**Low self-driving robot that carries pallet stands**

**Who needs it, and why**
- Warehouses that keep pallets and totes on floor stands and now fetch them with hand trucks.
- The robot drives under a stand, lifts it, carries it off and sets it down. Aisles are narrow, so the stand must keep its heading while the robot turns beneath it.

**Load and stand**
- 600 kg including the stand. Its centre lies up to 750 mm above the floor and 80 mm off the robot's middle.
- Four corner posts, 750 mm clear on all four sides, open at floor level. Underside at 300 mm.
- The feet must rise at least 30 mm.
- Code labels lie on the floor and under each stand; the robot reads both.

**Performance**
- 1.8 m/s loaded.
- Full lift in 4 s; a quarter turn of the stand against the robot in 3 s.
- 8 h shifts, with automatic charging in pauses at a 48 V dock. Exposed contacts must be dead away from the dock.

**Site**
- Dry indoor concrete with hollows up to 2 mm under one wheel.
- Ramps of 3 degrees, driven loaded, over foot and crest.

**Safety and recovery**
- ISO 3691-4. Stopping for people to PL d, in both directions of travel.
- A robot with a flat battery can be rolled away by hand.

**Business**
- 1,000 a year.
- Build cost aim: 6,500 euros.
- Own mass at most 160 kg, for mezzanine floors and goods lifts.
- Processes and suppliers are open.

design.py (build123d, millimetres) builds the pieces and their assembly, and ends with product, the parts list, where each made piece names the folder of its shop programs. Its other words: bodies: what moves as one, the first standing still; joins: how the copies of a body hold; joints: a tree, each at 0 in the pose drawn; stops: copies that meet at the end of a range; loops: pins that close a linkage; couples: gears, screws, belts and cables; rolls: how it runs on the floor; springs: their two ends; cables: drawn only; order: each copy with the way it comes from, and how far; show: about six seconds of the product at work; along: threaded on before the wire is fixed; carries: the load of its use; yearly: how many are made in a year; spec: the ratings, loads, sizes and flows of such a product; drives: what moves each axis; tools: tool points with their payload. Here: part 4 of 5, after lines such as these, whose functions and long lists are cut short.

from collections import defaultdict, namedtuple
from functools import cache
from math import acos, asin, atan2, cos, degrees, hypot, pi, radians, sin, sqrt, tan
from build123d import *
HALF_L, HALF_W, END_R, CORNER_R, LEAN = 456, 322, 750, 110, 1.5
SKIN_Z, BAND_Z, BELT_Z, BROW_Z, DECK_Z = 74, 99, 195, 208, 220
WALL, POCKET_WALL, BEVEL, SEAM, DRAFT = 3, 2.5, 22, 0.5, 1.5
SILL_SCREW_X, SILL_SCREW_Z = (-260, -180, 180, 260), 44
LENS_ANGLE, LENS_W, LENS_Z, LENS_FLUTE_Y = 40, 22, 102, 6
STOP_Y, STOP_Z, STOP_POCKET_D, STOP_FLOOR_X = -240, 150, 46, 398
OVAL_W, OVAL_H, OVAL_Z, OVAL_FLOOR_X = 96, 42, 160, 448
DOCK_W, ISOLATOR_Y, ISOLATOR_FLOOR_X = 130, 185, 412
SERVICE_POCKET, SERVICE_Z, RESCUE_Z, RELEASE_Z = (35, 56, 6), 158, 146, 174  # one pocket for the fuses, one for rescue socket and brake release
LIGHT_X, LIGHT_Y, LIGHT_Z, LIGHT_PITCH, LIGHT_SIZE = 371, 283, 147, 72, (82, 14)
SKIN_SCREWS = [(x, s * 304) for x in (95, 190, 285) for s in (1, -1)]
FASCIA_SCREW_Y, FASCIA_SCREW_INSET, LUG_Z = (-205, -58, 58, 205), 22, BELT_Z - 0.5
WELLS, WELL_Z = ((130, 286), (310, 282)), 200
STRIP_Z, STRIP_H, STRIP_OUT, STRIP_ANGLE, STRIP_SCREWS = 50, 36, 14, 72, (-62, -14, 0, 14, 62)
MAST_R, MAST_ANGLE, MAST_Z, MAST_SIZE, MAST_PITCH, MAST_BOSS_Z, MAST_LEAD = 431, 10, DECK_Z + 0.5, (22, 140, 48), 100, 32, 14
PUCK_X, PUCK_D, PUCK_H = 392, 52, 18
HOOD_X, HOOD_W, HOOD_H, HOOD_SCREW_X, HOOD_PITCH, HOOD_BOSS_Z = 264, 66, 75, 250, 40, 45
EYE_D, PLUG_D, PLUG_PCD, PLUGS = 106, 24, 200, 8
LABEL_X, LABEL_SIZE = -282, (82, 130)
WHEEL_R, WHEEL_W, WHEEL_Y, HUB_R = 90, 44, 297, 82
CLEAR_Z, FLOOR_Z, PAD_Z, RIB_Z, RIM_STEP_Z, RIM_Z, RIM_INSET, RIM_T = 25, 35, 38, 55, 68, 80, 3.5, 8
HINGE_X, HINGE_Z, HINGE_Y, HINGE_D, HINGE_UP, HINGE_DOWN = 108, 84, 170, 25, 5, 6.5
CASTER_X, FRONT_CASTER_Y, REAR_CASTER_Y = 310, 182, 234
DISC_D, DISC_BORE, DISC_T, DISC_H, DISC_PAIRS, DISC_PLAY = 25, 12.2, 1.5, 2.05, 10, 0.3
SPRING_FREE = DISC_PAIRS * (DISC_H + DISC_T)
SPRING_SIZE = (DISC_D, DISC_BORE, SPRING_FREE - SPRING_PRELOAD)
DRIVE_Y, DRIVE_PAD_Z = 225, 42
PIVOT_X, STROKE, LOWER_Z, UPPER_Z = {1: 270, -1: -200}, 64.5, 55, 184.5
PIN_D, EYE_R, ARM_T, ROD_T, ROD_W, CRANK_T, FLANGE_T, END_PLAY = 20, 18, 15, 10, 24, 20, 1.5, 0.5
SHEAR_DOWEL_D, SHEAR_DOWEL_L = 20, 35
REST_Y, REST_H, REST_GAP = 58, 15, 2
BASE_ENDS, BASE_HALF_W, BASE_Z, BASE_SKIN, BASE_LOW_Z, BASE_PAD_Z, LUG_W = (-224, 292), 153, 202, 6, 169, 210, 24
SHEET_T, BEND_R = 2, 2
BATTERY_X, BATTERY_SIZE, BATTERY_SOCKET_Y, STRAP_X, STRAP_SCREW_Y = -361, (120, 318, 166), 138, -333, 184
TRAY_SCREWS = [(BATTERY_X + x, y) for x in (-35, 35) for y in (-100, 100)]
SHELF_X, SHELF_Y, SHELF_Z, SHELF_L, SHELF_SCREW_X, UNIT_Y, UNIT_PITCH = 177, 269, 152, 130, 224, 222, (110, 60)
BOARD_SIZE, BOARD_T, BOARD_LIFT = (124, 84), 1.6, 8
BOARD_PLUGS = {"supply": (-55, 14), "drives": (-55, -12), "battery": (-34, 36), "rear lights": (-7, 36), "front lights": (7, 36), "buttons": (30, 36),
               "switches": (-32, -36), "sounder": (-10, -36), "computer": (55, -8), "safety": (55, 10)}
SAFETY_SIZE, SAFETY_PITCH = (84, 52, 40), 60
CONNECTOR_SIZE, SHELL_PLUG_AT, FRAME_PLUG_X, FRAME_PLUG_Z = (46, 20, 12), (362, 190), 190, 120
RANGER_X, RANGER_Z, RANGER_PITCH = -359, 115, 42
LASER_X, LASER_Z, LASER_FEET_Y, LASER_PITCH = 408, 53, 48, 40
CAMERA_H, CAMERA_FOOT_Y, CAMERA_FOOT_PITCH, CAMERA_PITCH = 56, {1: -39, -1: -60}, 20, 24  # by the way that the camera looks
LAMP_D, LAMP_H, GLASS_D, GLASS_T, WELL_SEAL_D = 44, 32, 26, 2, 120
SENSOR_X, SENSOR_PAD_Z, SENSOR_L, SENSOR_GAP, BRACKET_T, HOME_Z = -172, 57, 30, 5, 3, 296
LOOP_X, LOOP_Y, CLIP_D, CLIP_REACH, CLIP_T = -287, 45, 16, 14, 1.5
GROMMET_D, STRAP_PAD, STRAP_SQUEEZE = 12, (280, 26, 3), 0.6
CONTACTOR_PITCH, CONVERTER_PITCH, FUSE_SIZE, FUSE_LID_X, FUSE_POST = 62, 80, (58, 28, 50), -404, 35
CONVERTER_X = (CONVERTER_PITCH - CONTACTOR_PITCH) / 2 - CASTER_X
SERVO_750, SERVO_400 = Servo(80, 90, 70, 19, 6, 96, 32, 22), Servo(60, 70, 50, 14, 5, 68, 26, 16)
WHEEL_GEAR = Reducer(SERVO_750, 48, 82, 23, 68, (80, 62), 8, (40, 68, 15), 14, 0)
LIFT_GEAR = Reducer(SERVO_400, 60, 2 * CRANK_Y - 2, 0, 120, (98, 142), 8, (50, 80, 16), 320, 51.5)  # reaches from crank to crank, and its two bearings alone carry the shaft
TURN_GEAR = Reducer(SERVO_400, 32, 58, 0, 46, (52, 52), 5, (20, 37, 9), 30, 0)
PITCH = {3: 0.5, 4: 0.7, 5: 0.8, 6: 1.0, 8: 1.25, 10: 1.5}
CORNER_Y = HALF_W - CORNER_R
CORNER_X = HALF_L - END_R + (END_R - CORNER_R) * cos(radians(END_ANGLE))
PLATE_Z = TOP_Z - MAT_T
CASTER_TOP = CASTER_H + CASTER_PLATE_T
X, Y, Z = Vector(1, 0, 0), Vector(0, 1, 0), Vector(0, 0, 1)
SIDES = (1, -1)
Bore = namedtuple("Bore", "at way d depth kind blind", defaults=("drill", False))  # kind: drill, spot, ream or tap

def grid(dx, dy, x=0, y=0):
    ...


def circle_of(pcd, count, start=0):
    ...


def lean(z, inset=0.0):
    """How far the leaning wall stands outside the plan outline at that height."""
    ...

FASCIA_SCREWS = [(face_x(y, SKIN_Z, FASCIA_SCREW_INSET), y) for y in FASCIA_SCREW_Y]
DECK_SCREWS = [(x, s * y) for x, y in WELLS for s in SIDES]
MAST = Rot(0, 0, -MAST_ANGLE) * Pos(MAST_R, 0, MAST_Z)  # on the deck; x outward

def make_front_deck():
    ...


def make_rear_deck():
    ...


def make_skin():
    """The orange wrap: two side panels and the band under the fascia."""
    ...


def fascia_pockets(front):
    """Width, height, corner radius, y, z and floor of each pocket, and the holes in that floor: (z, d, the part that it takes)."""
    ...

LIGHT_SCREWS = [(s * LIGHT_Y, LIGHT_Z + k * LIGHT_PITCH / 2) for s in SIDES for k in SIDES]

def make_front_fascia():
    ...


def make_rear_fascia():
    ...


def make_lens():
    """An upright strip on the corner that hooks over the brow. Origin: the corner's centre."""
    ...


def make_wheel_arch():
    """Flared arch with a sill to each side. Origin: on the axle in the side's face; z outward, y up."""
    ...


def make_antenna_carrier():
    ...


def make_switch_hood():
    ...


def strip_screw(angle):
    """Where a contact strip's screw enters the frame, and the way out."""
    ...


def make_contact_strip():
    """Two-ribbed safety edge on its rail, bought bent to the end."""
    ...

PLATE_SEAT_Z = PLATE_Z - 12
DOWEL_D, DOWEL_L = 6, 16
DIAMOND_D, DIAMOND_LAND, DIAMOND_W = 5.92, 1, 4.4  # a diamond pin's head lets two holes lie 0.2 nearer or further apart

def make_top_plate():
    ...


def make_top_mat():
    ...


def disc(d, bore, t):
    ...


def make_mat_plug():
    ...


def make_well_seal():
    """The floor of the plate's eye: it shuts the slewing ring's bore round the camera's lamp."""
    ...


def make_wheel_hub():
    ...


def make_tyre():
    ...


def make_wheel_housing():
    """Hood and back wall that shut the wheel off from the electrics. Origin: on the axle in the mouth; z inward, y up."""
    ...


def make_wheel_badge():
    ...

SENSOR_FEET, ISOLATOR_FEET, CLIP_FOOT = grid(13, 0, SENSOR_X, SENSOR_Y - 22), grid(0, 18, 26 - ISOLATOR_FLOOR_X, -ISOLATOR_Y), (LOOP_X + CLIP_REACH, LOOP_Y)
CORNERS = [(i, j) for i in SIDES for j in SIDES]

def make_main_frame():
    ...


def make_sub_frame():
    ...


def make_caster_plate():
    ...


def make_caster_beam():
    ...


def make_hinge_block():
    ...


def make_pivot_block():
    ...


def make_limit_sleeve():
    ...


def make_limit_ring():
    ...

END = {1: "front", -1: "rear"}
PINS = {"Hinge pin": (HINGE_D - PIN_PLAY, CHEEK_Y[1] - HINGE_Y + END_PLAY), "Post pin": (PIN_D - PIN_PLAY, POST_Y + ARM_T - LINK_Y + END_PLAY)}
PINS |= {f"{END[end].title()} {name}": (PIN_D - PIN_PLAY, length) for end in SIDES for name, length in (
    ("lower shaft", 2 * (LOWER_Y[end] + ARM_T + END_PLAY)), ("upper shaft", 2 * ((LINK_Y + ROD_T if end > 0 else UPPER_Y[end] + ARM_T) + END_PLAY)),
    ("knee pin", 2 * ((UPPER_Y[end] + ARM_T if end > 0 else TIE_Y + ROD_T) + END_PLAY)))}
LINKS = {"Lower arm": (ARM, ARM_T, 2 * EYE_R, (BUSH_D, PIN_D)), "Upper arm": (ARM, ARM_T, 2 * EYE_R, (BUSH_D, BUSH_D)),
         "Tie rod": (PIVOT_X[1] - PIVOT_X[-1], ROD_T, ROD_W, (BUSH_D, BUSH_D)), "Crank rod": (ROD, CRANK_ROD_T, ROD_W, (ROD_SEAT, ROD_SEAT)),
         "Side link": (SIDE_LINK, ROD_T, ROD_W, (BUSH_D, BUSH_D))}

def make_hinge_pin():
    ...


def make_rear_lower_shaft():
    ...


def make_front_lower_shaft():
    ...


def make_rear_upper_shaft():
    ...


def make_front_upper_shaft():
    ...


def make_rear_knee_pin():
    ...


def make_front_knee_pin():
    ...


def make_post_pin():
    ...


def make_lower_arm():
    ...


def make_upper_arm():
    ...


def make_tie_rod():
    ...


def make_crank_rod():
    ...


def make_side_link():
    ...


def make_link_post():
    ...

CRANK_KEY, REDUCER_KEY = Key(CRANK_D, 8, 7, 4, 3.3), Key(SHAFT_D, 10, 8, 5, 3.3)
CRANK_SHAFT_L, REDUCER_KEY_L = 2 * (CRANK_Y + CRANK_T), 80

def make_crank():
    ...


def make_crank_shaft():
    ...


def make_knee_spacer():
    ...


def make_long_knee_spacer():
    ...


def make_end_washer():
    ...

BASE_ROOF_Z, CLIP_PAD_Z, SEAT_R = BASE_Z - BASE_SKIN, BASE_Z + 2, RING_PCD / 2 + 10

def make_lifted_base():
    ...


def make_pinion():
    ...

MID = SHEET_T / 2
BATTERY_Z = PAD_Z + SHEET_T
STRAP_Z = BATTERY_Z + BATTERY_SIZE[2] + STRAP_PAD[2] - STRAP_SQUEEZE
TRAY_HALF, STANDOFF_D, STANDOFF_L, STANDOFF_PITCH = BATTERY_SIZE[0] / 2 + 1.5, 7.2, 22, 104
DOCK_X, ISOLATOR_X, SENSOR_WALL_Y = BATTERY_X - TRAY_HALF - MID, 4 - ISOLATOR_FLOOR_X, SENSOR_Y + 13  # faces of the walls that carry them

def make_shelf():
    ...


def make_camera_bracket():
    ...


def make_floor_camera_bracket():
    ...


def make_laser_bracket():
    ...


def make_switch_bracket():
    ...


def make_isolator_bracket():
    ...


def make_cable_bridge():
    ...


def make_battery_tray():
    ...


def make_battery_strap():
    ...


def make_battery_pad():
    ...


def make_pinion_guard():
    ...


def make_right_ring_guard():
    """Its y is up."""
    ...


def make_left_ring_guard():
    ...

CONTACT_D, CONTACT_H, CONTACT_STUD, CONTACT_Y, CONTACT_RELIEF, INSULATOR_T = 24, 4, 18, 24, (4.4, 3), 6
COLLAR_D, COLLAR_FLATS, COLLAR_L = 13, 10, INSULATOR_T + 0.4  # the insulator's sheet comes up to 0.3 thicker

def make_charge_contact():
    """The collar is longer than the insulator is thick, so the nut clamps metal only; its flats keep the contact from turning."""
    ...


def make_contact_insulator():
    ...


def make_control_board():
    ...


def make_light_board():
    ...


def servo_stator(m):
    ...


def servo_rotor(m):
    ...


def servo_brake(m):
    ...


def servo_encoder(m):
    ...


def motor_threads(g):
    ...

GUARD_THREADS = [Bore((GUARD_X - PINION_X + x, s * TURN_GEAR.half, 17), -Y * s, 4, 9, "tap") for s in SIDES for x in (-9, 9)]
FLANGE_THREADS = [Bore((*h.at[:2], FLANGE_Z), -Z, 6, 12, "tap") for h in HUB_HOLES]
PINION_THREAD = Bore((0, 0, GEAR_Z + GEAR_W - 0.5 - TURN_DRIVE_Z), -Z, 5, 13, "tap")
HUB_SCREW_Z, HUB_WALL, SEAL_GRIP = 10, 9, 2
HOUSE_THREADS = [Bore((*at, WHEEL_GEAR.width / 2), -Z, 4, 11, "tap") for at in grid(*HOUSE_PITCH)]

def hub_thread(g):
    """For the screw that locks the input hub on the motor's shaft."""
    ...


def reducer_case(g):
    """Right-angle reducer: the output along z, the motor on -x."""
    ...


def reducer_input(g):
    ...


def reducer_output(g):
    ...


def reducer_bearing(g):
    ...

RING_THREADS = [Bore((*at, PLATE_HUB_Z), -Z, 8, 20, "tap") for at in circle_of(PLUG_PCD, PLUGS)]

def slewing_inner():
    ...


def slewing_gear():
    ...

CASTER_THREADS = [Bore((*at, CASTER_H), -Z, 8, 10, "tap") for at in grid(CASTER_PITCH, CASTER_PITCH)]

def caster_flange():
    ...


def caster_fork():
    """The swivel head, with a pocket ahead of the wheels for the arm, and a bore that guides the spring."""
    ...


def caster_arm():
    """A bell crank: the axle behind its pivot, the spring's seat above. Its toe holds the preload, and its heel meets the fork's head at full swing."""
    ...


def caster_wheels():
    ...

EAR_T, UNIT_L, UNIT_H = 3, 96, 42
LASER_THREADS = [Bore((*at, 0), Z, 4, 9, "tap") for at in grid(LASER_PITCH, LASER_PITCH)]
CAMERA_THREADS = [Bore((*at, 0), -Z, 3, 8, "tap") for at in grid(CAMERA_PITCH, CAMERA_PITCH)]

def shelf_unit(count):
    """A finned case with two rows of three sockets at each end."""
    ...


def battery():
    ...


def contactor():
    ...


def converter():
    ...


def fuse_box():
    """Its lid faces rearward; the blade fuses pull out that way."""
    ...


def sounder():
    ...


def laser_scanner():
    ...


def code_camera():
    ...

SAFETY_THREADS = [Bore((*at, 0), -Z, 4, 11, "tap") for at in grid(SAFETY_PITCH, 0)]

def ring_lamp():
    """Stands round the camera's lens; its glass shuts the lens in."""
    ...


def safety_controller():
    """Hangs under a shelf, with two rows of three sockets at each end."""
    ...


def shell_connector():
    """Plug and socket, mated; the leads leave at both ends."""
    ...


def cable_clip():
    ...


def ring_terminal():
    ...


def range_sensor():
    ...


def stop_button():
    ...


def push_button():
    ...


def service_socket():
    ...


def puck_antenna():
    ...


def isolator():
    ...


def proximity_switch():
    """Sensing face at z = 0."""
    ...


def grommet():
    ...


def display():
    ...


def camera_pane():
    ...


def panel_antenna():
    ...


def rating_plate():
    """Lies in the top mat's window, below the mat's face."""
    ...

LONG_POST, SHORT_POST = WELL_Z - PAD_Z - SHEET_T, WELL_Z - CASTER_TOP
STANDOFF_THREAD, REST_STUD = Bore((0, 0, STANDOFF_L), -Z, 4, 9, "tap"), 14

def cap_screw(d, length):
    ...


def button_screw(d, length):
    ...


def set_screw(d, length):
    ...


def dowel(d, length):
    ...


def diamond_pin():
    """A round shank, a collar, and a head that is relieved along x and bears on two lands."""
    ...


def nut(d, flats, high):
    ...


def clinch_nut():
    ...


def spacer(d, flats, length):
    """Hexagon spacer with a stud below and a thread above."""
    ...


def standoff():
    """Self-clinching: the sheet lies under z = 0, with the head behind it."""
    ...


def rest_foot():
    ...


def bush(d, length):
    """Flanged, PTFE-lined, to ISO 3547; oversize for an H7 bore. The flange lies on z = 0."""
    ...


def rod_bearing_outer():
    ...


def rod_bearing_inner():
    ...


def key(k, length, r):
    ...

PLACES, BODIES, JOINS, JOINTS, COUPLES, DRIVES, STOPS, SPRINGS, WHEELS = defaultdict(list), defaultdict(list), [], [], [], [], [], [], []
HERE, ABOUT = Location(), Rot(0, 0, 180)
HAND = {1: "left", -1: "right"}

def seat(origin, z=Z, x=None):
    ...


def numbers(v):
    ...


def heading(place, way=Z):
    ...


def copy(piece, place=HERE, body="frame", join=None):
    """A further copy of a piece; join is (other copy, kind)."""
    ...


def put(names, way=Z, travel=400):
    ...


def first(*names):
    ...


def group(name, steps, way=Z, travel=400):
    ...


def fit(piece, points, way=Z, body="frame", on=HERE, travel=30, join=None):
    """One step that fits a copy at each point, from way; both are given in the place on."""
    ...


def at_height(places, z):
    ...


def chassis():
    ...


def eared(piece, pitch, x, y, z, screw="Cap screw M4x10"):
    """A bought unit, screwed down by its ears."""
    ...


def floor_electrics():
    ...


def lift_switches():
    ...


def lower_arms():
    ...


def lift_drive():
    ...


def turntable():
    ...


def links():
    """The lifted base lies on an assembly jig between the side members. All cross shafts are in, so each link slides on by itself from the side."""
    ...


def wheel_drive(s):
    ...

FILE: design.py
def tray_and_isolator():
    """Charging contacts and isolator stand on the frame, so no power cable goes to a shell."""
    tray, studs, face = copy("Battery tray", Pos(BATTERY_X, 0)), grid(2 * CONTACT_Y, 0), seat((DOCK_X - STANDOFF_L, 0, OVAL_Z), -X, -Y)
    collar = face * seat((0, 0, INSULATOR_T - COLLAR_L), -Z, -X)
    block = [first(copy("Contact insulator", face)), put([copy("Charge contact", face * Pos(*at, INSULATOR_T)) for at in studs], -X, 30)]
    block += [put([copy(piece, collar * Pos(*at, z)) for at in studs], X, 20) for piece, z in (("Wide washer", 0), ("Ring terminal", 1.6), ("Conical washer", 2.6), ("Nut M6", 4.1))]
    part = [first(tray), fit("Standoff", at_height(grid(STANDOFF_PITCH, 0), -STANDOFF_L), on=face, join=(tray, "press")) | {"from": numbers(X)},
            *group("contact block", block, -X, 40), fit("Button screw M4x12", at_height(grid(STANDOFF_PITCH, 0), INSULATOR_T), on=face)]
    switch = Vector(ISOLATOR_X, -ISOLATOR_Y, STOP_Z)
    return group("battery tray", part) + [fit("Button screw M5x12", at_height(TRAY_SCREWS, BATTERY_Z)), put(copy("Isolator bracket", Pos(0, -ISOLATOR_Y))),
                                          fit("Cap screw M4x10", at_height(ISOLATOR_FEET, PAD_Z + BRACKET_T)), fit("Isolator", [switch], -X, travel=50), fit("Nut M22", [switch + X * BRACKET_T], X, travel=40)]


def battery_and_shelves():
    strap = copy("Battery strap", Pos(STRAP_X, 0) * Rot(0, 0, 90))
    pad = copy("Battery pad", Pos(STRAP_X, 0, STRAP_Z - STRAP_PAD[2]) * Rot(0, 0, 90), join=(strap, "glue"))
    steps = [*tray_and_isolator(), put(copy("Battery", Pos(BATTERY_X, 0, BATTERY_Z))),
             *group("strap", [first(strap), put(pad, -Z)]), fit("Button screw M5x12", at_height(grid(0, 2 * STRAP_SCREW_Y, STRAP_X), CASTER_TOP + SHEET_T))]
    for end, s in CORNERS:
        shelf = copy("Shelf", Pos(end * SHELF_X, 0) * Rot(0, 0, 90 * s))
        holes = grid(*UNIT_PITCH, end * SHELF_X, s * UNIT_Y)
        part = [first(shelf), fit("Clinch nut", at_height(holes, SHELF_Z - SHEET_T), -Z, travel=10, join=(shelf, "press"))]
        if s > 0:
            part += [put(copy("Shell connector", seat((end * FRAME_PLUG_X, SHELF_Y + MID, FRAME_PLUG_Z), Y, X), join=(shelf, "glue")), Y, 30)]
        if end == s == 1:
            part += [put(copy("Safety controller", Pos(SHELF_X, UNIT_Y, SHELF_Z - SHEET_T)), -Z, 30), fit("Button screw M4x12", at_height(grid(SAFETY_PITCH, 0, SHELF_X, UNIT_Y), SHELF_Z))]
        steps += group(f"{END[end]} {HAND[s]} shelf", part)
        steps += [fit(piece, [(end * x, s * WELLS[0][1], PAD_Z + SHEET_T)]) for piece, x in (("Button screw M6x12", SHELF_SCREW_X), ("Long cover post", WELLS[0][0]))]
        if end == s == 1:
            steps += [fit("Board spacer", at_height(holes, SHELF_Z)), put(copy("Control board", Pos(SHELF_X, UNIT_Y, SHELF_Z + BOARD_LIFT))),
                      fit("Button screw M4x6", at_height(holes, SHELF_Z + BOARD_LIFT + BOARD_T))]
        else:
            steps += [put(copy("Computer" if end > 0 else "Servo drive", Pos(end * SHELF_X, s * UNIT_Y, SHELF_Z))), fit("Cap screw M4x10", at_height(holes, SHELF_Z + EAR_T))]
    steps += [fit("Short cover post", at_height(grid(2 * WELLS[1][0], 2 * WELLS[1][1]), CASTER_TOP))]
    laser = [first(copy("Laser bracket", Pos(LASER_X, 0) * Rot(0, 0, 90))), put(copy("Laser scanner", Pos(LASER_X, 0, LASER_Z))),
             fit("Cap screw M4x10", at_height(grid(LASER_PITCH, LASER_PITCH, LASER_X), LASER_Z - SHEET_T), -Z)]
    steps += group("laser", laser) + [fit("Cap screw M4x10", at_height(grid(30, 2 * LASER_FEET_Y, LASER_X), PAD_Z + SHEET_T))]
    for s in SIDES:
        steps += eared("Range sensor", (0, RANGER_PITCH), RANGER_X, s * REAR_CASTER_Y, CASTER_TOP, "Cap screw M4x10" if s > 0 else "Fuse box post")
    steps += eared("Contactor", (CONTACTOR_PITCH, 0), -CASTER_X, -REAR_CASTER_Y, CASTER_TOP) + eared("Converter", (CONVERTER_PITCH, 0), CONVERTER_X, REAR_CASTER_Y, CASTER_TOP)
    steps += eared("Fuse box", (0, RANGER_PITCH), RANGER_X, -REAR_CASTER_Y, CASTER_TOP + EAR_T + FUSE_POST)
    return steps

def shell(end):
    on, front, title = (HERE if end > 0 else ABOUT), end > 0, END[end].title()
    out = X * end
    steps = [put(copy("Contact strip", on), out, 150)] + [fit("Button screw M4x12", [at + way * 4], way, on=on) for at, way in map(strip_screw, STRIP_SCREWS)]
    face = copy(f"{title} fascia", on)
    part = [first(copy(f"{title} deck", on))]
    if front:
        part += [fit("Puck antenna", [(PUCK_X, 0, DECK_Z)]), fit("Nut M12", [(PUCK_X, 0, DECK_Z - WALL)], -Z)]
    else:
        mast, feet = on * MAST * ABOUT, grid(0, MAST_PITCH)
        carrier = copy("Antenna carrier", mast)
        panel = mast * Pos(MAST_SIZE[0] / 2, 0) * Rot(0, -1, 0) * seat((0, 0, MAST_SIZE[2] / 2), X, Y)
        part += [fit("Spacer tube", at_height(feet, 0), on=mast), put(carrier), fit("Tapping screw 3.5x45", at_height(feet, -WALL), -Z, on=mast, travel=55),
                 put(copy("Panel antenna", panel, join=(carrier, "glue")), heading(panel), 20)]
    part += [put(face, -Z, 50), fit("Tapping screw 3.5x16", at_height(FASCIA_SCREWS, LUG_Z - WALL), -Z, on=on)]
    for *size, y, middle, floor, holes in fascia_pockets(front):
        for z, d, piece in holes:
            if piece:
                part += [put(copy(piece, on * seat((floor, y, z), X, Y)), out, 70), fit(f"Nut M{int(d)}", [(floor - POCKET_WALL, y, z)], -X, on=on, travel=40)]
    if front:
        part += [put(copy("Display", seat((OVAL_FLOOR_X, 0, OVAL_Z), X, Y), join=(face, "glue")), out, 30)]
    part += [put(copy("Shell connector", seat((end * SHELL_PLUG_AT[0], SHELL_PLUG_AT[1], DECK_Z - WALL), -Z, Y), join=(f"{title} deck-1", "glue")), -Z, 20)]
    part += [put([copy("Light board", on * seat((LIGHT_X - BOARD_T, s * LIGHT_Y, LIGHT_Z), X, Z)) for s in SIDES], -out, 50),
             fit("Tapping screw 2.9x9.5", [(LIGHT_X - BOARD_T, *at) for at in LIGHT_SCREWS], -X, on=on),
             put(copy("Skin", on), -Z, 150), fit("Tapping screw 3.5x16", at_height(SKIN_SCREWS, BELT_Z - WALL), -Z, on=on)]
    for s in SIDES:
        place = on * Pos(CORNER_X, s * CORNER_Y) * Rot(0, 0, s * LENS_ANGLE)
        part += [put(copy("Lens", place, join=(face, "glue")), heading(place, X), 30)]
    steps += group(f"{END[end]} shell", part, Z if front else -X)  # the rear shell slides off at any height of the plate; a hexagon key reaches its screws under the rim
    return steps + [fit("Washer M6", at_height(DECK_SCREWS, WELL_Z + WALL), on=on), fit("Button screw M6x16", at_height(DECK_SCREWS, WELL_Z + WALL + 1.6), on=on)]


def arches_and_plate():
    steps = []
    for on in (HERE, ABOUT):
        place = on * Pos(0, -HALF_W - lean(WHEEL_R), WHEEL_R) * Rot(90 - LEAN, 0, 0)
        steps += [put(copy("Wheel arch", place), heading(place), 30), fit("Button screw M5x12", [(x, SILL_SCREW_Z - WHEEL_R, WALL - RIM_INSET) for x in SILL_SCREW_X], on=place)]
    on, ring = Rot(0, 0, 90), circle_of(PLUG_PCD, PLUGS)
    plate = copy("Top plate", on, "plate")
    # Mat and plugs are self-adhesive; the plugs peel off to free the screws
    return steps + [put(plate), fit("Cap screw M8x45", at_height(ring, PLATE_SEAT_Z), Z, "plate", travel=60), put(copy("Top mat", on * Pos(0, 0, PLATE_Z), "plate", (plate, "glue"))),
                    fit("Mat plug", at_height(ring, PLATE_Z), Z, "plate", join=(plate, "glue")),
                    put(copy("Rating plate", on * Pos(LABEL_X, 0, PLATE_Z), "plate", (plate, "glue")))]


ORDER = (chassis() + floor_electrics() + lower_arms() + lift_drive() + turntable() + links() + lift_switches()
         + wheel_drive(1) + wheel_drive(-1) + battery_and_shelves() + shell(1) + shell(-1) + arches_and_plate())


def placed(piece, solid):
    return [place * solid for place in PLACES[piece]]


if __name__ == "__main__":
    assembly = Compound(children=[
        *placed("Main frame", make_main_frame()),  # Main frame
        *placed("Dowel", dowel(DOWEL_D, DOWEL_L)),  # Dowel
        *placed("Grommet", grommet()),  # Grommet
        *placed("Sub frame", make_sub_frame()),  # Sub frame
        *placed("Hinge block", make_hinge_block()),  # Hinge block
        *placed("Hinge pin", make_hinge_pin()),  # Hinge pin
        *placed("Set screw M6x8", set_screw(6, 8)),  # Set screw M6x8
        *placed("Hinge bush", bush(HINGE_D, 20)),  # Hinge bush
        *placed("Cap screw M8x25", cap_screw(8, 25)),  # Cap screw M8x25
        *placed("Limit ring", make_limit_ring()),  # Limit ring
        *placed("Caster beam", make_caster_beam()),  # Caster beam
        *placed("Caster flange", caster_flange()),  # Caster flange
        *placed("Caster fork", caster_fork()),  # Caster fork
        *placed("Caster wheels", caster_wheels()),  # Caster wheels
        *placed("Button screw M8x18", button_screw(8, 18)),  # Button screw M8x18
        *placed("Caster plate", make_caster_plate()),  # Caster plate
        *placed("End washer", make_end_washer()),  # End washer
        *placed("Limit sleeve", make_limit_sleeve()),  # Limit sleeve
        *placed("Cap screw M8x80", cap_screw(8, 80)),  # Cap screw M8x80
        *placed("Camera bracket", make_camera_bracket()),  # Camera bracket
        *placed("Code camera", code_camera()),  # Code camera
        *placed("Ring lamp", ring_lamp()),  # Ring lamp
        *placed("Ring lamp glass", disc(GLASS_D - 0.1, 0, GLASS_T)),  # Ring lamp glass
        *placed("Cap screw M3x35", cap_screw(3, 35)),  # Cap screw M3x35
        *placed("Cap screw M4x10", cap_screw(4, 10)),  # Cap screw M4x10
        *placed("Contactor", contactor()),  # Contactor
        *placed("Converter", converter()),  # Converter
        *placed("Fuse box", fuse_box()),  # Fuse box
        *placed("Sounder", sounder()),  # Sounder
        *placed("Rear lower shaft", make_rear_lower_shaft()),  # Rear lower shaft
        *placed("Pivot block", make_pivot_block()),  # Pivot block
        *placed("Lower arm", make_lower_arm()),  # Lower arm
        *placed("Arm bush", bush(PIN_D, ARM_T)),  # Arm bush
        *placed("Button screw M8x16", button_screw(8, 16)),  # Button screw M8x16
        *placed("Front lower shaft", make_front_lower_shaft()),  # Front lower shaft
        *placed("Lift reducer case", reducer_case(LIFT_GEAR)),  # Lift reducer case
        *placed("Lift reducer input", reducer_input(LIFT_GEAR)),  # Lift reducer input
        *placed("Lift reducer output", reducer_output(LIFT_GEAR)),  # Lift reducer output
        *placed("Lift reducer bearing", reducer_bearing(LIFT_GEAR)),  # Lift reducer bearing
        *placed("Small servo stator", servo_stator(SERVO_400)),  # Small servo stator
        *placed("Small servo rotor", servo_rotor(SERVO_400)),  # Small servo rotor
        *placed("Small servo brake", servo_brake(SERVO_400)),  # Small servo brake
        *placed("Small servo encoder", servo_encoder(SERVO_400)),  # Small servo encoder
        *placed("Cap screw M5x16", cap_screw(5, 16)),  # Cap screw M5x16
        *placed("Reducer key", key(REDUCER_KEY, REDUCER_KEY_L, REDUCER_KEY.w / 2)),  # Reducer key
        *placed("Crank shaft", make_crank_shaft()),  # Crank shaft
        *placed("Crank key", key(CRANK_KEY, CRANK_T, 0)),  # Crank key
        *placed("Crank", make_crank()),  # Crank
        *placed("Crank rod", make_crank_rod()),  # Crank rod
        *placed("Rod bush", bush(PIN_D, ROD_T)),  # Rod bush
        *placed("Lift rest", rest_foot()),  # Lift rest
        *placed("Rear knee pin", make_rear_knee_pin()),  # Rear knee pin
        *placed("Upper arm", make_upper_arm()),  # Upper arm
        *placed("Front knee pin", make_front_knee_pin()),  # Front knee pin
        *placed("Knee spacer", make_knee_spacer()),  # Knee spacer
        *placed("Switch bracket", make_switch_bracket()),  # Switch bracket
        *placed("Proximity switch", proximity_switch()),  # Proximity switch
        *placed("Nut M12", nut(12, 18, 6)),  # Nut M12
        *placed("Tie rod", make_tie_rod()),  # Tie rod
        *placed("Link post", make_link_post()),  # Link post
        *placed("Post pin", make_post_pin()),  # Post pin
        *placed("Side link", make_side_link()),  # Side link
        *placed("Cap screw M8x30", cap_screw(8, 30)),  # Cap screw M8x30
        *placed("Lifted base", make_lifted_base()),  # Lifted base
        *placed("Left ring guard", make_left_ring_guard()),  # Left ring guard
        *placed("Right ring guard", make_right_ring_guard()),  # Right ring guard
        *placed("Turn reducer case", reducer_case(TURN_GEAR)),  # Turn reducer case
        *placed("Turn reducer input", reducer_input(TURN_GEAR)),  # Turn reducer input
        *placed("Turn reducer output", reducer_output(TURN_GEAR)),  # Turn reducer output
        *placed("Turn reducer bearing", reducer_bearing(TURN_GEAR)),  # Turn reducer bearing
        *placed("Pinion", make_pinion()),  # Pinion
        *placed("Pinion washer", disc(25, 5.3, 1.5)),  # Pinion washer
        *placed("Button screw M5x12", button_screw(5, 12)),  # Button screw M5x12
        *placed("Cap screw M5x60", cap_screw(5, 60)),  # Cap screw M5x60
        *placed("Pinion guard", make_pinion_guard()),  # Pinion guard
        *placed("Slewing ring race", slewing_inner()),  # Slewing ring race
        *placed("Slewing ring gear", slewing_gear()),  # Slewing ring gear
        *placed("Switch hood", make_switch_hood()),  # Switch hood
        *placed("Long spacer tube", disc(7, 3.6, HOOD_BOSS_Z)),  # Long spacer tube
        *placed("Tapping screw 3.5x70", button_screw(3.5, 70)),  # Tapping screw 3.5x70
        *placed("Front upper shaft", make_front_upper_shaft()),  # Front upper shaft
        *placed("Rear upper shaft", make_rear_upper_shaft()),  # Rear upper shaft
        *placed("Wheel reducer case", reducer_case(WHEEL_GEAR)),  # Wheel reducer case
        *placed("Wheel reducer input", reducer_input(WHEEL_GEAR)),  # Wheel reducer input
        *placed("Wheel reducer output", reducer_output(WHEEL_GEAR)),  # Wheel reducer output
        *placed("Wheel reducer bearing", reducer_bearing(WHEEL_GEAR)),  # Wheel reducer bearing
        *placed("Wheel reducer seal", disc(WHEEL_GEAR.bearing[0] + 15, WHEEL_GEAR.bearing[0] - SEAL_GRIP, 7)),  # Wheel reducer seal
        *placed("Wheel servo stator", servo_stator(SERVO_750)),  # Wheel servo stator
        *placed("Wheel servo rotor", servo_rotor(SERVO_750)),  # Wheel servo rotor
        *placed("Wheel servo brake", servo_brake(SERVO_750)),  # Wheel servo brake
        *placed("Wheel servo encoder", servo_encoder(SERVO_750)),  # Wheel servo encoder
        *placed("Cap screw M6x20", cap_screw(6, 20)),  # Cap screw M6x20
        *placed("Cap screw M8x110", cap_screw(8, 110)),  # Cap screw M8x110
        *placed("Wheel hub", make_wheel_hub()),  # Wheel hub
        *placed("Tyre", make_tyre()),  # Tyre
        *placed("Button screw M6x20", button_screw(6, 20)),  # Button screw M6x20
        *placed("Wheel badge", make_wheel_badge()),  # Wheel badge
        *placed("Battery strap", make_battery_strap()),  # Battery strap
        *placed("Battery pad", make_battery_pad()),  # Battery pad
        *placed("Battery tray", make_battery_tray()),  # Battery tray
        *placed("Battery", battery()),  # Battery
        *placed("Shelf", make_shelf()),  # Shelf
        *placed("Clinch nut", clinch_nut()),  # Clinch nut
        *placed("Button screw M6x12", button_screw(6, 12)),  # Button screw M6x12
        *placed("Long cover post", spacer(6, 10, LONG_POST)),  # Long cover post
        *placed("Board spacer", spacer(4, 7, BOARD_LIFT)),  # Board spacer
        *placed("Control board", make_control_board()),  # Control board
        *placed("Button screw M4x6", button_screw(4, 6)),  # Button screw M4x6
        *placed("Computer", shelf_unit(12)),  # Computer
        *placed("Servo drive", shelf_unit(8)),  # Servo drive
        *placed("Short cover post", spacer(6, 10, SHORT_POST)),  # Short cover post
        *placed("Laser bracket", make_laser_bracket()),  # Laser bracket
        *placed("Laser scanner", laser_scanner()),  # Laser scanner
        *placed("Range sensor", range_sensor()),  # Range sensor
        *placed("Contact strip", make_contact_strip()),  # Contact strip
        *placed("Button screw M4x12", button_screw(4, 12)),  # Button screw M4x12
        *placed("Front fascia", make_front_fascia()),  # Front fascia
        *placed("Front deck", make_front_deck()),  # Front deck
        *placed("Puck antenna", puck_antenna()),  # Puck antenna
        *placed("Tapping screw 3.5x16", button_screw(3.5, 16)),  # Tapping screw 3.5x16
        *placed("Stop button", stop_button()),  # Stop button
        *placed("Nut M22", nut(22, 27, 5)),  # Nut M22
        *placed("Lit button", push_button()),  # Lit button
        *placed("Push button", push_button()),  # Push button
        *placed("Service socket", service_socket()),  # Service socket
        *placed("Display", display()),  # Display
        *placed("Light board", make_light_board()),  # Light board
        *placed("Tapping screw 2.9x9.5", button_screw(2.9, 9.5)),  # Tapping screw 2.9x9.5
        *placed("Skin", make_skin()),  # Skin
        *placed("Lens", make_lens()),  # Lens
        *placed("Washer M6", disc(12, 6.4, 1.6)),  # Washer M6
        *placed("Button screw M6x16", button_screw(6, 16)),  # Button screw M6x16
        *placed("Rear fascia", make_rear_fascia()),  # Rear fascia
        *placed("Rear deck", make_rear_deck()),  # Rear deck
        *placed("Antenna carrier", make_antenna_carrier()),  # Antenna carrier
        *placed("Spacer tube", disc(7, 3.6, MAST_BOSS_Z)),  # Spacer tube
        *placed("Tapping screw 3.5x45", button_screw(3.5, 45)),  # Tapping screw 3.5x45
        *placed("Panel antenna", panel_antenna()),  # Panel antenna
        *placed("Isolator", isolator()),  # Isolator
        *placed("Contact insulator", make_contact_insulator()),  # Contact insulator
        *placed("Charge contact", make_charge_contact()),  # Charge contact
        *placed("Wide washer", disc(18, 6.4, 1.6)),  # Wide washer
        *placed("Nut M6", nut(6, 10, 5.2)),  # Nut M6
        *placed("Wheel arch", make_wheel_arch()),  # Wheel arch
        *placed("Top plate", make_top_plate()),  # Top plate
        *placed("Cap screw M8x45", cap_screw(8, 45)),  # Cap screw M8x45
        *placed("Top mat", make_top_mat()),  # Top mat
        *placed("Mat plug", make_mat_plug()),  # Mat plug
        *placed("Set screw M6x12", set_screw(6, 12)),  # Set screw M6x12
        *placed("Cable clip", cable_clip()),  # Cable clip
        *placed("Cable bridge", make_cable_bridge()),  # Cable bridge
        *placed("Well seal", make_well_seal()),  # Well seal
        *placed("Wheel housing", make_wheel_housing()),  # Wheel housing
        *placed("Standoff", standoff()),  # Standoff
        *placed("Ring terminal", ring_terminal()),  # Ring terminal
        *placed("Conical washer", disc(14, 6.4, 1.5)),  # Conical washer
        *placed("Isolator bracket", make_isolator_bracket()),  # Isolator bracket
        *placed("Safety controller", safety_controller()),  # Safety controller
        *placed("Shell connector", shell_connector()),  # Shell connector
        *placed("Cap screw M8x90", cap_screw(8, 90)),  # Cap screw M8x90
        *placed("Shear dowel", dowel(SHEAR_DOWEL_D, SHEAR_DOWEL_L)),  # Shear dowel
        *placed("Camera pane", camera_pane()),  # Camera pane
        *placed("Floor camera bracket", make_floor_camera_bracket()),  # Floor camera bracket
        *placed("Caster arm", caster_arm()),  # Caster arm
        *placed("Caster spring", disc(*SPRING_SIZE)),  # Caster spring
        *placed("Rod bearing outer", rod_bearing_outer()),  # Rod bearing outer
        *placed("Rod bearing inner", rod_bearing_inner()),  # Rod bearing inner
        *placed("Long knee spacer", make_long_knee_spacer()),  # Long knee spacer
        *placed("Fuse box post", spacer(4, 7, FUSE_POST)),  # Fuse box post
        *placed("Rescue socket", service_socket()),  # Rescue socket
        *placed("Brake release button", push_button()),  # Brake release button
        *placed("Diamond pin", diamond_pin()),  # Diamond pin
        *placed("Rating plate", rating_plate()),  # Rating plate
    ])


# ======== The product
def made(material, finish, *names, **more):
    return {name: {"folder": name.lower().replace(" ", "_"), "material": material, "finish": finish, **more} for name in names}


def thread(h, male=False, pitch=None):
    return {"male": male, "d": h.d, "pitch": pitch or PITCH[h.d], "from": numbers(h.at), "to": numbers(Vector(h.at) + Vector(h.way) * h.depth)}


def bought(name, finish, grams, tapped=(), barrel=None, material=None):
    """barrel: diameter, pitch, and the z at which an outside thread starts and ends."""
    threads = [thread(h) for h in tapped] + ([thread(Bore((0, 0, barrel[2]), -Z, barrel[0], barrel[2] - barrel[3]), True, barrel[1])] if barrel else [])
    return {"bought": name, "finish": finish, "grams": grams, **({"threads": threads} if threads else {}), **({"material": material} if material else {})}


def post(d, length, grams):
    return bought(f"hexagon spacer M{d} x {length}, male and female", "zinc steel", grams, [Bore((0, 0, length), -Z, d, min(12, length - 1))], (d, PITCH[d], 0, -2 * d), "steel")


BLACK, DARK, ORANGE, RUBBER, BLACK_PAINT = "#17171a plastic", "#2e2e33 plastic", "#ee7518 plastic", "#38383b rubber", "#1b1b1d paint"
WHEEL_SERVO = "servo motor 48 V 750 W 3000 rpm, 80 flange, with 24 V brake and 2500-line encoder"
SMALL_SERVO = "servo motor 48 V 400 W 3000 rpm, 60 flange, with 24 V brake and multi-turn absolute encoder"
WHEEL_REDUCER, LIFT_REDUCER = "right-angle wheel reducer 14:1, 4 kN radial", "planetary and bevel reducer 320:1, size 120, long bearing housing, 35 hollow shaft on two roller bearings, 400 N m, 12 kN radial at each end"
TURN_REDUCER, SLEWING_RING = "right-angle hypoid reducer 30:1", "four-point slewing bearing 110 x 235 x 33, sealed, 92 teeth module 2.5"
ROD_BEARING = "spherical plain bearing GE 20, 20 x 35 x 16, hard chrome on PTFE fabric, sealed, 83 kN dynamic"
RING_LAMP = "LED ring lamp 24 V 1 W with cover glass"
CASTER = f"sprung twin-wheel swivel castor 63, polyurethane, 300 kg, on {DISC_PAIRS} nested pairs of disc springs DIN 2093 A 25, the stack 1430 N/mm and {SPRING_FREE:g} mm free"

PIECES = {
    **made("aluminium A356", BLACK_PAINT, "Main frame", "Sub frame", "Lifted base", "Top plate"),
    **made("PC-ABS V0", DARK, "Front deck", "Rear deck"),
    **made("PC-ABS V0", BLACK, "Front fascia", "Rear fascia", "Wheel arch", "Switch hood", "Wheel housing"),
    **made("PC-ABS V0", ORANGE, "Skin", "Antenna carrier", "Wheel badge"),
    **made("PC", "#12a35c plastic", "Lens"),
    **made("rubber NBR", RUBBER, "Top mat", "Mat plug", "Limit ring", "Battery pad", "Well seal"),
    **made("cast iron", BLACK_PAINT, "Wheel hub"),
    **made("TPU", "#232325 rubber", "Tyre"),
    **made("structural steel S355", "zinc steel", "Caster plate", "Caster beam", "Link post", "End washer", "Switch bracket", "Isolator bracket", *LINKS),
    **made("aluminium 6061-T6", "aluminium", "Hinge block", "Pivot block"),
    **made("hardened shaft steel", "steel", *[name for name in PINS if name != "Front knee pin"]),
    **made("alloy steel 42CrMo4", "steel", "Front knee pin", "Crank shaft"),
    **made("alloy steel 42CrMo4", "blackened steel", "Crank", "Pinion"),
    **made("mild steel S235", "zinc steel", "Limit sleeve", "Knee spacer", "Long knee spacer"),
    **made("steel DC01", "zinc steel", "Shelf", "Camera bracket", "Floor camera bracket", "Laser bracket", "Battery tray", "Battery strap", "Cable bridge"),
    **made("steel DC01", "#77767e paint", "Left ring guard", "Right ring guard"),
    **made("steel DC01", BLACK_PAINT, "Pinion guard"),
    **made("brass C360", "nickel", "Charge contact", threads=[thread(Bore((0, 0, -COLLAR_L - CONTACT_RELIEF[1]), -Z, 6, CONTACT_STUD - COLLAR_L - CONTACT_RELIEF[1]), True)]),
    **made("acetal (POM)", BLACK, "Contact insulator"),
    **made("FR4", "green plastic", "Control board", "Light board"),
    "Wheel servo stator": bought(WHEEL_SERVO, "black paint", 1900),
    "Wheel servo rotor": bought(WHEEL_SERVO, "steel", 850),
    "Wheel servo brake": bought(WHEEL_SERVO, "dark grey paint", 650),
    "Wheel servo encoder": bought(WHEEL_SERVO, "black plastic", 100),
    "Small servo stator": bought(SMALL_SERVO, "black paint", 950),
    "Small servo rotor": bought(SMALL_SERVO, "steel", 330),
    "Small servo brake": bought(SMALL_SERVO, "dark grey paint", 400),
    "Small servo encoder": bought(SMALL_SERVO, "black plastic", 50),
    "Wheel reducer case": bought(WHEEL_REDUCER, "aluminium", 2500, motor_threads(WHEEL_GEAR) + HOUSE_THREADS),
    "Wheel reducer input": bought(WHEEL_REDUCER, "steel", 160, [hub_thread(WHEEL_GEAR)]),
    "Wheel reducer output": bought(WHEEL_REDUCER, "steel", 1750, FLANGE_THREADS),
    "Wheel reducer bearing": bought(WHEEL_REDUCER, "steel", 190),
    "Wheel reducer seal": bought(WHEEL_REDUCER, "black rubber", 15, material="rubber NBR"),
    "Lift reducer case": bought(LIFT_REDUCER, "aluminium", 8000, motor_threads(LIFT_GEAR)),
    "Lift reducer input": bought(LIFT_REDUCER, "steel", 245, [hub_thread(LIFT_GEAR)]),
    "Lift reducer output": bought(LIFT_REDUCER, "steel", 1400),
    "Lift reducer bearing": bought(LIFT_REDUCER, "steel", 300),
    "Turn reducer case": bought(TURN_REDUCER, "black paint", 1100, motor_threads(TURN_GEAR) + GUARD_THREADS),
    "Turn reducer input": bought(TURN_REDUCER, "steel", 90, [hub_thread(TURN_GEAR)]),
    "Turn reducer output": bought(TURN_REDUCER, "steel", 195, [PINION_THREAD]),
    "Turn reducer bearing": bought(TURN_REDUCER, "steel", 37),
    "Slewing ring race": bought(SLEWING_RING, "blackened steel", 2500),
    "Slewing ring gear": bought(SLEWING_RING, "blackened steel", 3850, RING_THREADS),
    "Caster flange": bought(CASTER, "zinc steel", 330, CASTER_THREADS),
    "Caster fork": bought(CASTER, "zinc steel", 425),
    "Caster arm": bought(CASTER, "zinc steel", 200),
    "Caster spring": bought(CASTER, "blackened steel", 88),
    "Caster wheels": bought(CASTER, "#8a3a22 plastic", 600),
    "Rod bearing outer": bought(ROD_BEARING, "steel", 33),
    "Rod bearing inner": bought(ROD_BEARING, "chrome", 32),
    "Hinge bush": bought("flanged PTFE-lined bush 25 x 28 x 21.5", "bronze", 24, material="bronze"),
    "Arm bush": bought("flanged PTFE-lined bush 20 x 23 x 16.5", "bronze", 15, material="bronze"),
    "Rod bush": bought("flanged PTFE-lined bush 20 x 23 x 11.5", "bronze", 11, material="bronze"),
    "Crank key": bought("parallel key DIN 6885 B 8 x 7 x 20", "steel", 9, material="steel"),
    "Reducer key": bought("parallel key DIN 6885 A 10 x 8 x 80", "steel", 49, material="steel"),
    "Pinion washer": bought("wide washer 5.3 x 25 x 1.5", "zinc steel", 5, material="steel"),
    "Wide washer": bought("wide washer 6.4 x 18 x 1.6", "brass", 3, material="brass"),
    "Spacer tube": bought("spacer tube 3.6 x 7 x 32", "black plastic", 1, material="PA6"),
    "Long spacer tube": bought("spacer tube 3.6 x 7 x 45", "black plastic", 1, material="PA6"),
    "Grommet": bought("push-in cable sleeve for a 12 hole", "black rubber", 1, material="rubber"),
    "Washer M6": {"bought": "ISO7089 M6"},
    "Battery": bought("lithium iron phosphate battery pack 48 V 30 Ah with protection, thermistor, manager on CAN, and a charging port that wakes the manager, with two inputs, each behind an ideal diode of its own", "#2c4f86 paint", 12500),  # cells 9.2 kg, case 2.3, manager 1
    "Fuse box": bought("fuse box 58 V for blade fuses of 60 A and 5 A, with lid and return bar", "#b3261c plastic", 150),
    "Contactor": bought("DC contactor 100 A with precharge and mirror contact, coil 24 V", "black plastic", 300),
    "Converter": bought("DC converter 48 V to 24 V 150 W", "aluminium", 250),
    "Servo drive": bought("dual servo drive 48 V, 2 x 60 A peak, CAN, two-channel safe torque off, two brake outputs, brake release input", "#4a4f57 paint", 550),
    "Computer": bought("navigation computer 24 V 25 W with inertial sensor and radio", "aluminium", 550),
    "Laser scanner": bought("safety laser scanner 24 V 4 W, Ethernet, two OSSD outputs, switched fields", "#202634 plastic", 250, LASER_THREADS),
    "Code camera": bought("code reading camera 24 V 3 W with lens and lamp output", "black paint", 120, CAMERA_THREADS),
    "Ring lamp": bought(RING_LAMP, "#e2661c paint", 55),
    "Ring lamp glass": bought(RING_LAMP, "clear", 3, material="glass"),
    "Safety controller": bought("safety controller 24 V 4 W, category 3, PL d, with OSSD and encoder inputs and delayed outputs", "#e3b505 plastic", 220, SAFETY_THREADS),
    "Shell connector": bought("keyed multipole connector with data and coaxial inserts, on a self-adhesive base", "black plastic", 20),
    "Cable clip": bought("cushioned P-clip 13", "zinc steel", 7, material="steel"),
    "Ring terminal": bought("ring terminal M6 for 4 mm2", "tin", 2, material="copper"),
    "Conical washer": bought("conical washer DIN 6796 6.4 x 14 x 1.5, drawn flat as tightened", "steel", 1.5, material="steel"),
    "Standoff": bought(f"self-clinching standoff M4 x {STANDOFF_L + SHEET_T}", "zinc steel", 7, [STANDOFF_THREAD], material="steel"),
    "Range sensor": bought("safety time-of-flight range sensor 24 V 1 W, PL d, field of 60 degrees, two OSSD outputs", "black plastic", 25),
    "Sounder": bought("sounder 24 V 1 W", "black plastic", 25),
    "Proximity switch": bought("inductive proximity sensor M12 24 V, 8 mm on all metals", "nickel", 25, barrel=(12, 1, -5, -SENSOR_L)),
    "Contact strip": bought("safety contact edge 24 V, two channels, on aluminium rail", "#333335 rubber", 600),
    "Stop button": bought("emergency stop button 22 mm 24 V 3 A, two break contacts", "#c8202a plastic", 40, barrel=(22, 1, 0, -36)),
    "Isolator": bought("battery isolator switch 22 mm 48 V 63 A", "black plastic", 70, barrel=(22, 1, 0, -36)),
    "Service socket": bought("RJ45 service socket 22 mm with cap", "black plastic", 20, barrel=(22, 1, 0, -24)),
    "Rescue socket": bought("four-pole panel socket 22 mm 60 V 10 A with cap", "black plastic", 25, barrel=(22, 1, 0, -24)),
    "Brake release button": bought("push button 12 mm 24 V 2 A, two poles", "#e3b505 plastic", 10, barrel=(12, 1, 0, -24)),
    "Camera pane": bought("toughened cover glass 65 x 93 x 3, anti-reflection coated", "clear", 45, material="glass"),
    "Fuse box post": post(4, FUSE_POST, 11),
    "Shear dowel": {"bought": f"ISO2338 {SHEAR_DOWEL_D}x{SHEAR_DOWEL_L}"},
    "Lit button": bought("lit push button 12 mm 24 V", "#e4e6f2 plastic", 10, barrel=(12, 1, 0, -24)),
    "Push button": bought("push button 12 mm 24 V", "black plastic", 10, barrel=(12, 1, 0, -24)),

    "Display": bought("self-adhesive status display 24 V 1 W", "#0b0c10 plastic", 25),
    "Puck antenna": bought("dual-band puck antenna, M12 stud", "black plastic", 45, barrel=(12, 1, 0, -12)),
    "Panel antenna": bought("self-adhesive dual-band panel antenna", "#34302f plastic", 20),
    "Rating plate": bought("self-adhesive aluminium rating plate 80 x 128 x 0.5, printed: 600 kg with the stand, centre at most 80 mm off the middle and 750 mm above the floor", "aluminium", 14),
    "Long cover post": post(6, LONG_POST, 108),
    "Short cover post": post(6, SHORT_POST, 71),
    "Lift rest": bought(f"hardened foot DIN 6320 {REST_H} x M8", "blackened steel", 22, barrel=(8, PITCH[8], 0, -REST_STUD), material="steel"),
    "Board spacer": post(4, BOARD_LIFT, 3),
    "Nut M22": bought("panel nut M22 x 1", "black plastic", 3) | {"threads": [thread(Bore((0, 0, 0), Z, 22, 5), pitch=1)]},
    "Nut M12": {"bought": "ISO4035 M12x1"},
    "Nut M6": {"bought": "ISO4032 M6"},
    "Clinch nut": {"bought": "CLINCH M4"},
    "Dowel": {"bought": f"ISO2338 {DOWEL_D}x{DOWEL_L}"},
    "Diamond pin": bought(f"hardened diamond locating pin with collar, shank {DOWEL_D} m6, head {DIAMOND_D}, {DOWEL_L} long", "steel", 3, material="steel"),
}
# Cap and button screws are class 10.9; every screw in the lift, hinge, wheels, casters and turntable has a locking patch
STANDARDS = {"Cap": "ISO4762", "Button": "ISO7380", "Set": "ISO4026", "Tapping": "TAPPING"}
PIECES |= {name: {"bought": f"{STANDARDS[name.split()[0]]} {name.split()[2]}", "finish": "blackened steel"} for name in PLACES if " screw " in name}


def cable(d, finish, *corners):
    """A run through corners (x, y, z, and the body if it isn't the frame), bent at 3.2 diameters."""
    points, bodies = [Vector(*c[:3]) for c in corners], [c[3] if len(c) > 3 else "frame" for c in corners]
    ways = [(b - a).normalized() for a, b in zip(points, points[1:])]
    through = [[bodies[0], numbers(points[0]), numbers(ways[0])]]
    for body, p, a, b in zip(bodies[1:], points[1:], ways, ways[1:]):
        back = 3.2 * d * tan(radians(a.get_angle(b) / 2))
        through += [[body, numbers(p - a * back), numbers(a)], [body, numbers(p + b * back), numbers(b)]]
    return {"d": d, "finish": finish, "through": through + [[bodies[-1], numbers(points[-1]), numbers(ways[-1])]]}


def twin(*corners):
    """Plus and return as two single wires side by side."""
    return [cable(1.6, finish, *[(x + 0.6 * s, y + s, z + 0.6 * s) for x, y, z in corners]) for s, finish in zip(SIDES, (POWER, RETURN))]


def socket(end, s, face, column, row, lead=20):
    """The last two corners of a cable that ends in a shelf unit; column 1 is outboard, row 1 the upper."""
    x, y, z = end * SHELF_X + face * (UNIT_L / 2 + 6), s * (UNIT_Y + 18 * column), SHELF_Z + 20 + 14 * row
    return (x + face * lead, y, z), (x, y, z)


def plug(name, z):
    """The last two corners of a cable that comes down into the control board from that height."""
    x, y = BOARD_PLUGS[name]
    return (SHELF_X + x, UNIT_Y + y, z), (SHELF_X + x, UNIT_Y + y, SHELF_Z + BOARD_LIFT + BOARD_T)


def guarded(face, column, row, lead=16):
    """The last two corners of a cable that ends in the safety controller."""
    x, y, z = SHELF_X + face * (SAFETY_SIZE[0] / 2 + 6), UNIT_Y + 16 * column, SHELF_Z - SHEET_T - 30 + 14 * row
    return (x + face * lead, y, z), (x, y, z)


def shell_plug(end, lane=0, face=-1, lead=20):
    """The last two corners of a lead that ends in the connector under a deck; face 1 is the link's."""
    x, y, z = end * SHELL_PLUG_AT[0] + lane, SHELL_PLUG_AT[1] + face * CONNECTOR_SIZE[0] / 2, DECK_Z - WALL - CONNECTOR_SIZE[2] / 2
    return (x, y + face * lead, z), (x, y, z)


def frame_plug(end, lane=0, face=1, lead=40):
    """The first two corners of a lead that leaves the connector on a left shelf; face -1 is the link's."""
    x, y, z = end * FRAME_PLUG_X + face * CONNECTOR_SIZE[0] / 2, SHELF_Y + MID + CONNECTOR_SIZE[2] / 2, FRAME_PLUG_Z + lane
    return (x, y, z), (x + face * lead, y, z)


def looped(d, finish, lane, lifted, fixed):
    """A lead of the lifted base: through its clip, round the free loop, and through the clip on the floor. lane: its place in the bundle."""
    x, y, top, low = LOOP_X + lane[0], LOOP_Y + 6, CLIP_PAD_Z + CLIP_D / 2 + lane[1], PAD_Z + CLIP_D / 2 - lane[1]
    above = cable(d, finish, *[(*c, LIFTED) for c in (*lifted, (x, -66, top), (x, y, top))])
    below = cable(d, finish, (x, y, low), (x, -125, low), (x, -152, 112), *fixed)
    return above | {"through": above["through"] + [["frame", [x, y + (top - low) / 2, (top + low - STROKE / 2) / 2], [0, 0, -1]]] + below["through"]}


OVER_PACK, PACK_X, PACK_Z, FUSE_X = BATTERY_Z + BATTERY_SIZE[2] + 4, BATTERY_X + BATTERY_SIZE[0] / 2 + 16, BATTERY_Z + BATTERY_SIZE[2] - 16, FUSE_LID_X + FUSE_SIZE[0]
MAST_LEAD_AT = numbers((ABOUT * MAST * Pos(-MAST_LEAD, 0)).position)[:2]
POWER, RETURN, MOTOR, SIGNAL, DATA, LIFTED = "#b3261c rubber", "#141416 rubber", "#d8741a rubber", "#55585c rubber", "#1f8a70 rubber", "lifted base"
SAFE = "#e3b505 rubber"
# Rails:
#   48 V, 60 A: battery, isolator, fuse box, contactor, both servo drives; back over the fuse box's return bar. 10 mm2 to the contactor, 6 mm2 to each drive.
#   48 V, 20 A: charge contacts to the battery's charging port.   48 V, 5 A: rescue socket to that port's second input; fuse box to converter.
#   24 V, 5 A: converter to control board, and from it to computer, safety controller, drive logic and brakes, lights and sensors. 3.3 V is made on the board.
# The battery's manager reports charge, current, temperature and the dock's voltage over CAN. Each input of its port only lets current in, so the contacts are dead off the dock, even with a hand charger in the rescue socket.
#   A charger's voltage wakes the manager of a flat pack, which then takes 5 A by itself; the board's charge line allows the full 20 A.
# The rescue socket takes a hand charger on two poles, and 24 V, 2 A from a hand pack on the other two. The brake release button, while held, passes that
#   or the robot's own 24 V to both wheel brakes, past the drives' logic; its second pole has the safety controller take the torque off.
# Left drive: left wheel and lift. Right drive: right wheel, turntable and home switch. Each motor has a power and brake cable, and an encoder cable.
# Lift and turntable know their place after a power cut from their absolute encoders; the switches only check them.
# The safety controller reads each stop button and contact strip on two pulsed channels, and the laser's two OSSDs; it feeds the laser and picks its field by the wheels' speed.
#   Laser: the drives brake to a monitored standstill, with power left on. Every stop ramps at 1 m/s2; peak torque is for sills.
#   Button or strip: the same ramp, then both torque-off channels of each drive and the contactor drop, and the brakes close. A ramp that isn't kept drops them at once.
#   In reverse it allows 0.3 m/s, and stops on the OSSDs of the two range sensors, whose fields reach 600 behind the strip; that stop takes 75.
#   For the last 600 to the charger they are muted and it allows 0.1 m/s, from which the strip stops the robot in 10 of its 14 of travel.
#   Each output has cores of its own, in a cable without 24 V; the contactor's mirror contact is read back before a reset.
#   Two of the front buttons go to it: reset, and a hold-to-run override that lets the robot creep away from a pressed strip.
# The computer reads laser, cameras, antennas, display and service socket; the board reads the lift switches and the other buttons.
# The four leads of the lifted base are chain-grade, and flex in one loop between two clips, at a radius of 50 to 83.
# All leads of a shell end in one connector. Its link to the frame has a service loop, and is plugged with the shell held 400 off.
CABLES = [
    cable(7, POWER, (PACK_X, -145, PACK_Z), (-258, -145, PACK_Z), (-258, -172, 150), (-310, -181, 154), (ISOLATOR_X + 36, -181, 154)),  # battery to isolator
    cable(7, POWER, (ISOLATOR_X + 36, -189, 146), (-349.5, -189, 146), (-350, -220, 146)),  # isolator to fuse box
    cable(7, RETURN, (PACK_X, -131, PACK_Z), (-250, -131, PACK_Z), (-250, -170, PACK_Z), (-318, -225, 178), (FUSE_X, -225, 178)),  # battery to return bar
    cable(6, RETURN, (FUSE_X, -234, 172), (-320, -234, 172), *socket(-1, -1, -1, 0, 0, 44)),  # return bar to right drive
    cable(6, RETURN, (FUSE_X, -225, 168), (-322, -225, 168), (-274, -154, 130), (-274, -154, 52), (-274, 158, 52), (-278, 162, 150), *socket(-1, 1, -1, 0, 0, 54)),  # return bar to left drive
    cable(7, POWER, (FUSE_X, -243, 153), (-CASTER_X - 4, -244, 153)),  # fuse box to contactor
    cable(4.5, POWER, (-388, -228, 183), (-388, -228, OVER_PACK - 1.5), (-388, 190, OVER_PACK - 1.5), (-352, 222, 165), (-352, 222, 135), (-334, 222, 135)),  # fuse box to converter, two cores
    cable(6, POWER, (-CASTER_X + 4, -224, 153), (-294, -224, 153), *socket(-1, -1, -1, -1, 0, 40)),  # contactor to right drive
    cable(6, POWER, (-CASTER_X, -220, 151), (-CASTER_X, -195, 146), (-275, -147, 125), (-275, -147, 58), (-275, 152, 58), (-275, 156, 150), *socket(-1, 1, -1, -1, 0, 54)),  # contactor to left drive
    cable(5, POWER, (24 - ISOLATOR_FLOOR_X, ISOLATOR_Y, RESCUE_Z), (-368, ISOLATOR_Y, RESCUE_Z), (-368, 164, 175), (-368, 164, 196), (-368, 172, 205)),  # rescue socket
    cable(3, SAFE, (24 - ISOLATOR_FLOOR_X, ISOLATOR_Y, RELEASE_Z), (-362, ISOLATOR_Y, RELEASE_Z), (-362, 178, 205)),  # brake release button
    cable(4.5, POWER, *frame_plug(-1, 2, lead=26), (-141, 270, 210), (-255, 240, 210), (-262, 132, PACK_Z), (PACK_X, 132, PACK_Z)),  # hand charger, on from the connector to the battery
    cable(3, SAFE, *frame_plug(-1, -2, lead=24), (-143, 274, 160), *socket(-1, 1, 1, 1, 1, 24)),  # brake release, on to the left drive
    cable(3, SAFE, *socket(-1, 1, 1, 0, 1, 24)[::-1], (-99, 222, 212), (-311, 203, OVER_PACK + 3), (-311, -203, OVER_PACK + 3), (-99, -222, 212), *socket(-1, -1, 1, 0, 1, 24)),  # and to the right drive
    *[cable(4.5, POWER if s > 0 else RETURN, (-441, s * CONTACT_Y, OVAL_Z + 19), (-441, s * CONTACT_Y, 190), (-420, s * CONTACT_Y, OVER_PACK + 3), (-370, 70 + 3 * s, OVER_PACK + 3.5),
            (-306, 134 + 4 * s, OVER_PACK + 3.5), (-293, 138 + 4 * s, PACK_Z + 10)) for s in SIDES],  # charging
    cable(4, SIGNAL, (PACK_X, 144, PACK_Z), (-266, 144, PACK_Z), (-255, 250, 206), (100, 250, 206), *plug("battery", 206)),  # battery manager: CAN and charge line
    *[cable(8, MOTOR, (-160, s * DRIVE_Y, 134), (-262, s * DRIVE_Y, 134), *socket(-1, s, -1, 0, 1, 31)) for s in SIDES],  # wheel motors and brakes
    *[cable(4, DATA, (-212, s * DRIVE_Y, 124), (-250, s * 240, 124), *socket(-1, s, -1, 1, 0)) for s in SIDES],  # wheel encoders
    cable(6.5, MOTOR, (-96, 51, 61), (-125, 51, 62), (-150, 37, 68), (-190, 32, 72), (-210, 28, 72), (-236, 20, 60), (-275, 20, 64), (-275, 150, 64), (-270, 156, 160),
          *socket(-1, 1, -1, -1, 1, 44)),  # lift motor and brake
    cable(4, DATA, (-139, 51, 73), (-160, 40, 73), (-190, 39, 72), (-210, 36, 72), (-236, 28, 59), (-279, 28, 62), (-279, 158, 64), (-282, 170, 150), *socket(-1, 1, -1, 1, 1, 56)),  # lift encoder
    looped(6.5, MOTOR, (-3, 0), [(-240, -42, 239), (-240, -66, 239)], [(-290, -170, 150), *socket(-1, -1, -1, -1, 1, 62)]),  # turning motor and brake
    looped(4, DATA, (2, 3.2), [(-287, -29, 243), (-287, -66, 243)], [(-285, -195, 140), *socket(-1, -1, -1, 1, 1, 56)]),  # turning encoder
    looped(4, DATA, (2, -3.2), [(-19, -8, 246), (-40, -8, 246), (-40, -8, 178), (-137, -55, 178), (-137, -55, 217), (-200, -60, 208), (-250, -66, 208)],
           [(-280, -182, 203), (60, -190, 203), *socket(1, -1, -1, -1, 1)]),  # load camera
    looped(3, SIGNAL, (4.6, 0), [(HOOD_X, 0, HOME_Z - SENSOR_L), (HOOD_X, 0, 245), (HOOD_SCREW_X, 0, 225), (HOOD_SCREW_X, 0, 182), (200, -38, 192), (140, -38, 192), (112, -38, 211),
                                 (64, -38, 211), (32, -38, 192), (-95, -38, 192), (-112, -48, 178), (-133, -55, 178), (-133, -55, 221), (-200, -64, 207), (-250, -70, 211)], [(-276, -178, 199), (-100, -186, 199), *socket(-1, -1, 1, -1, 1)]),  # home switch
    *[cable(2.5, SIGNAL, *[(x, -8, z + CAMERA_H + dz, body) for x, dz in ((-19, -14 * looks), (-30, -14 * looks), (-30, 12 * looks), (-20.5, 12 * looks))])
      for z, looks, body in ((PAD_Z, -1, "frame"), (BASE_PAD_Z, 1, LIFTED))],  # each camera to its lamp
    cable(4.5, POWER, (-275, 250, 145), (-275, 246, 199), (80, 244, 199), *plug("supply", 199)),  # 24 V to the board
    cable(4, SIGNAL, *socket(-1, 1, 1, -1, 1)[::-1], *plug("drives", 182)),  # CAN and 24 V to the left drive
    cable(4, SIGNAL, *socket(-1, 1, 1, 0, 0, 16)[::-1], (-107, 222, 203), (-313, 200, OVER_PACK - 1), (-313, -200, OVER_PACK - 1), (-107, -222, 203), *socket(-1, -1, 1, 0, 0, 16)),  # and on to the right drive
    cable(4, SIGNAL, *socket(1, -1, 1, 0, 1, 95)[::-1], (326, UNIT_Y - 8, 186), *plug("computer", 186)),  # computer's supply and CAN
    cable(4, SIGNAL, *guarded(1, 1, 1, 34)[::-1], (259, 232, 180), *plug("safety", 180)),  # safety controller's supply and CAN
    cable(3, SAFE, (-CASTER_X, -212, 110), (-CASTER_X, -198, 110), (-300, -192, OVER_PACK - 1), (-300, 180, OVER_PACK - 1), (70, 178, 205), (70, 206, 120),
          *guarded(-1, -1, 0)[1:]),  # contactor: coil and mirror contact
    cable(4, SAFE, *socket(-1, 1, 1, 1, 0)[::-1], (60, 222, 165), *guarded(-1, 0, 1, 30)),  # left drive: two torque-off channels, stop request, wheel speed
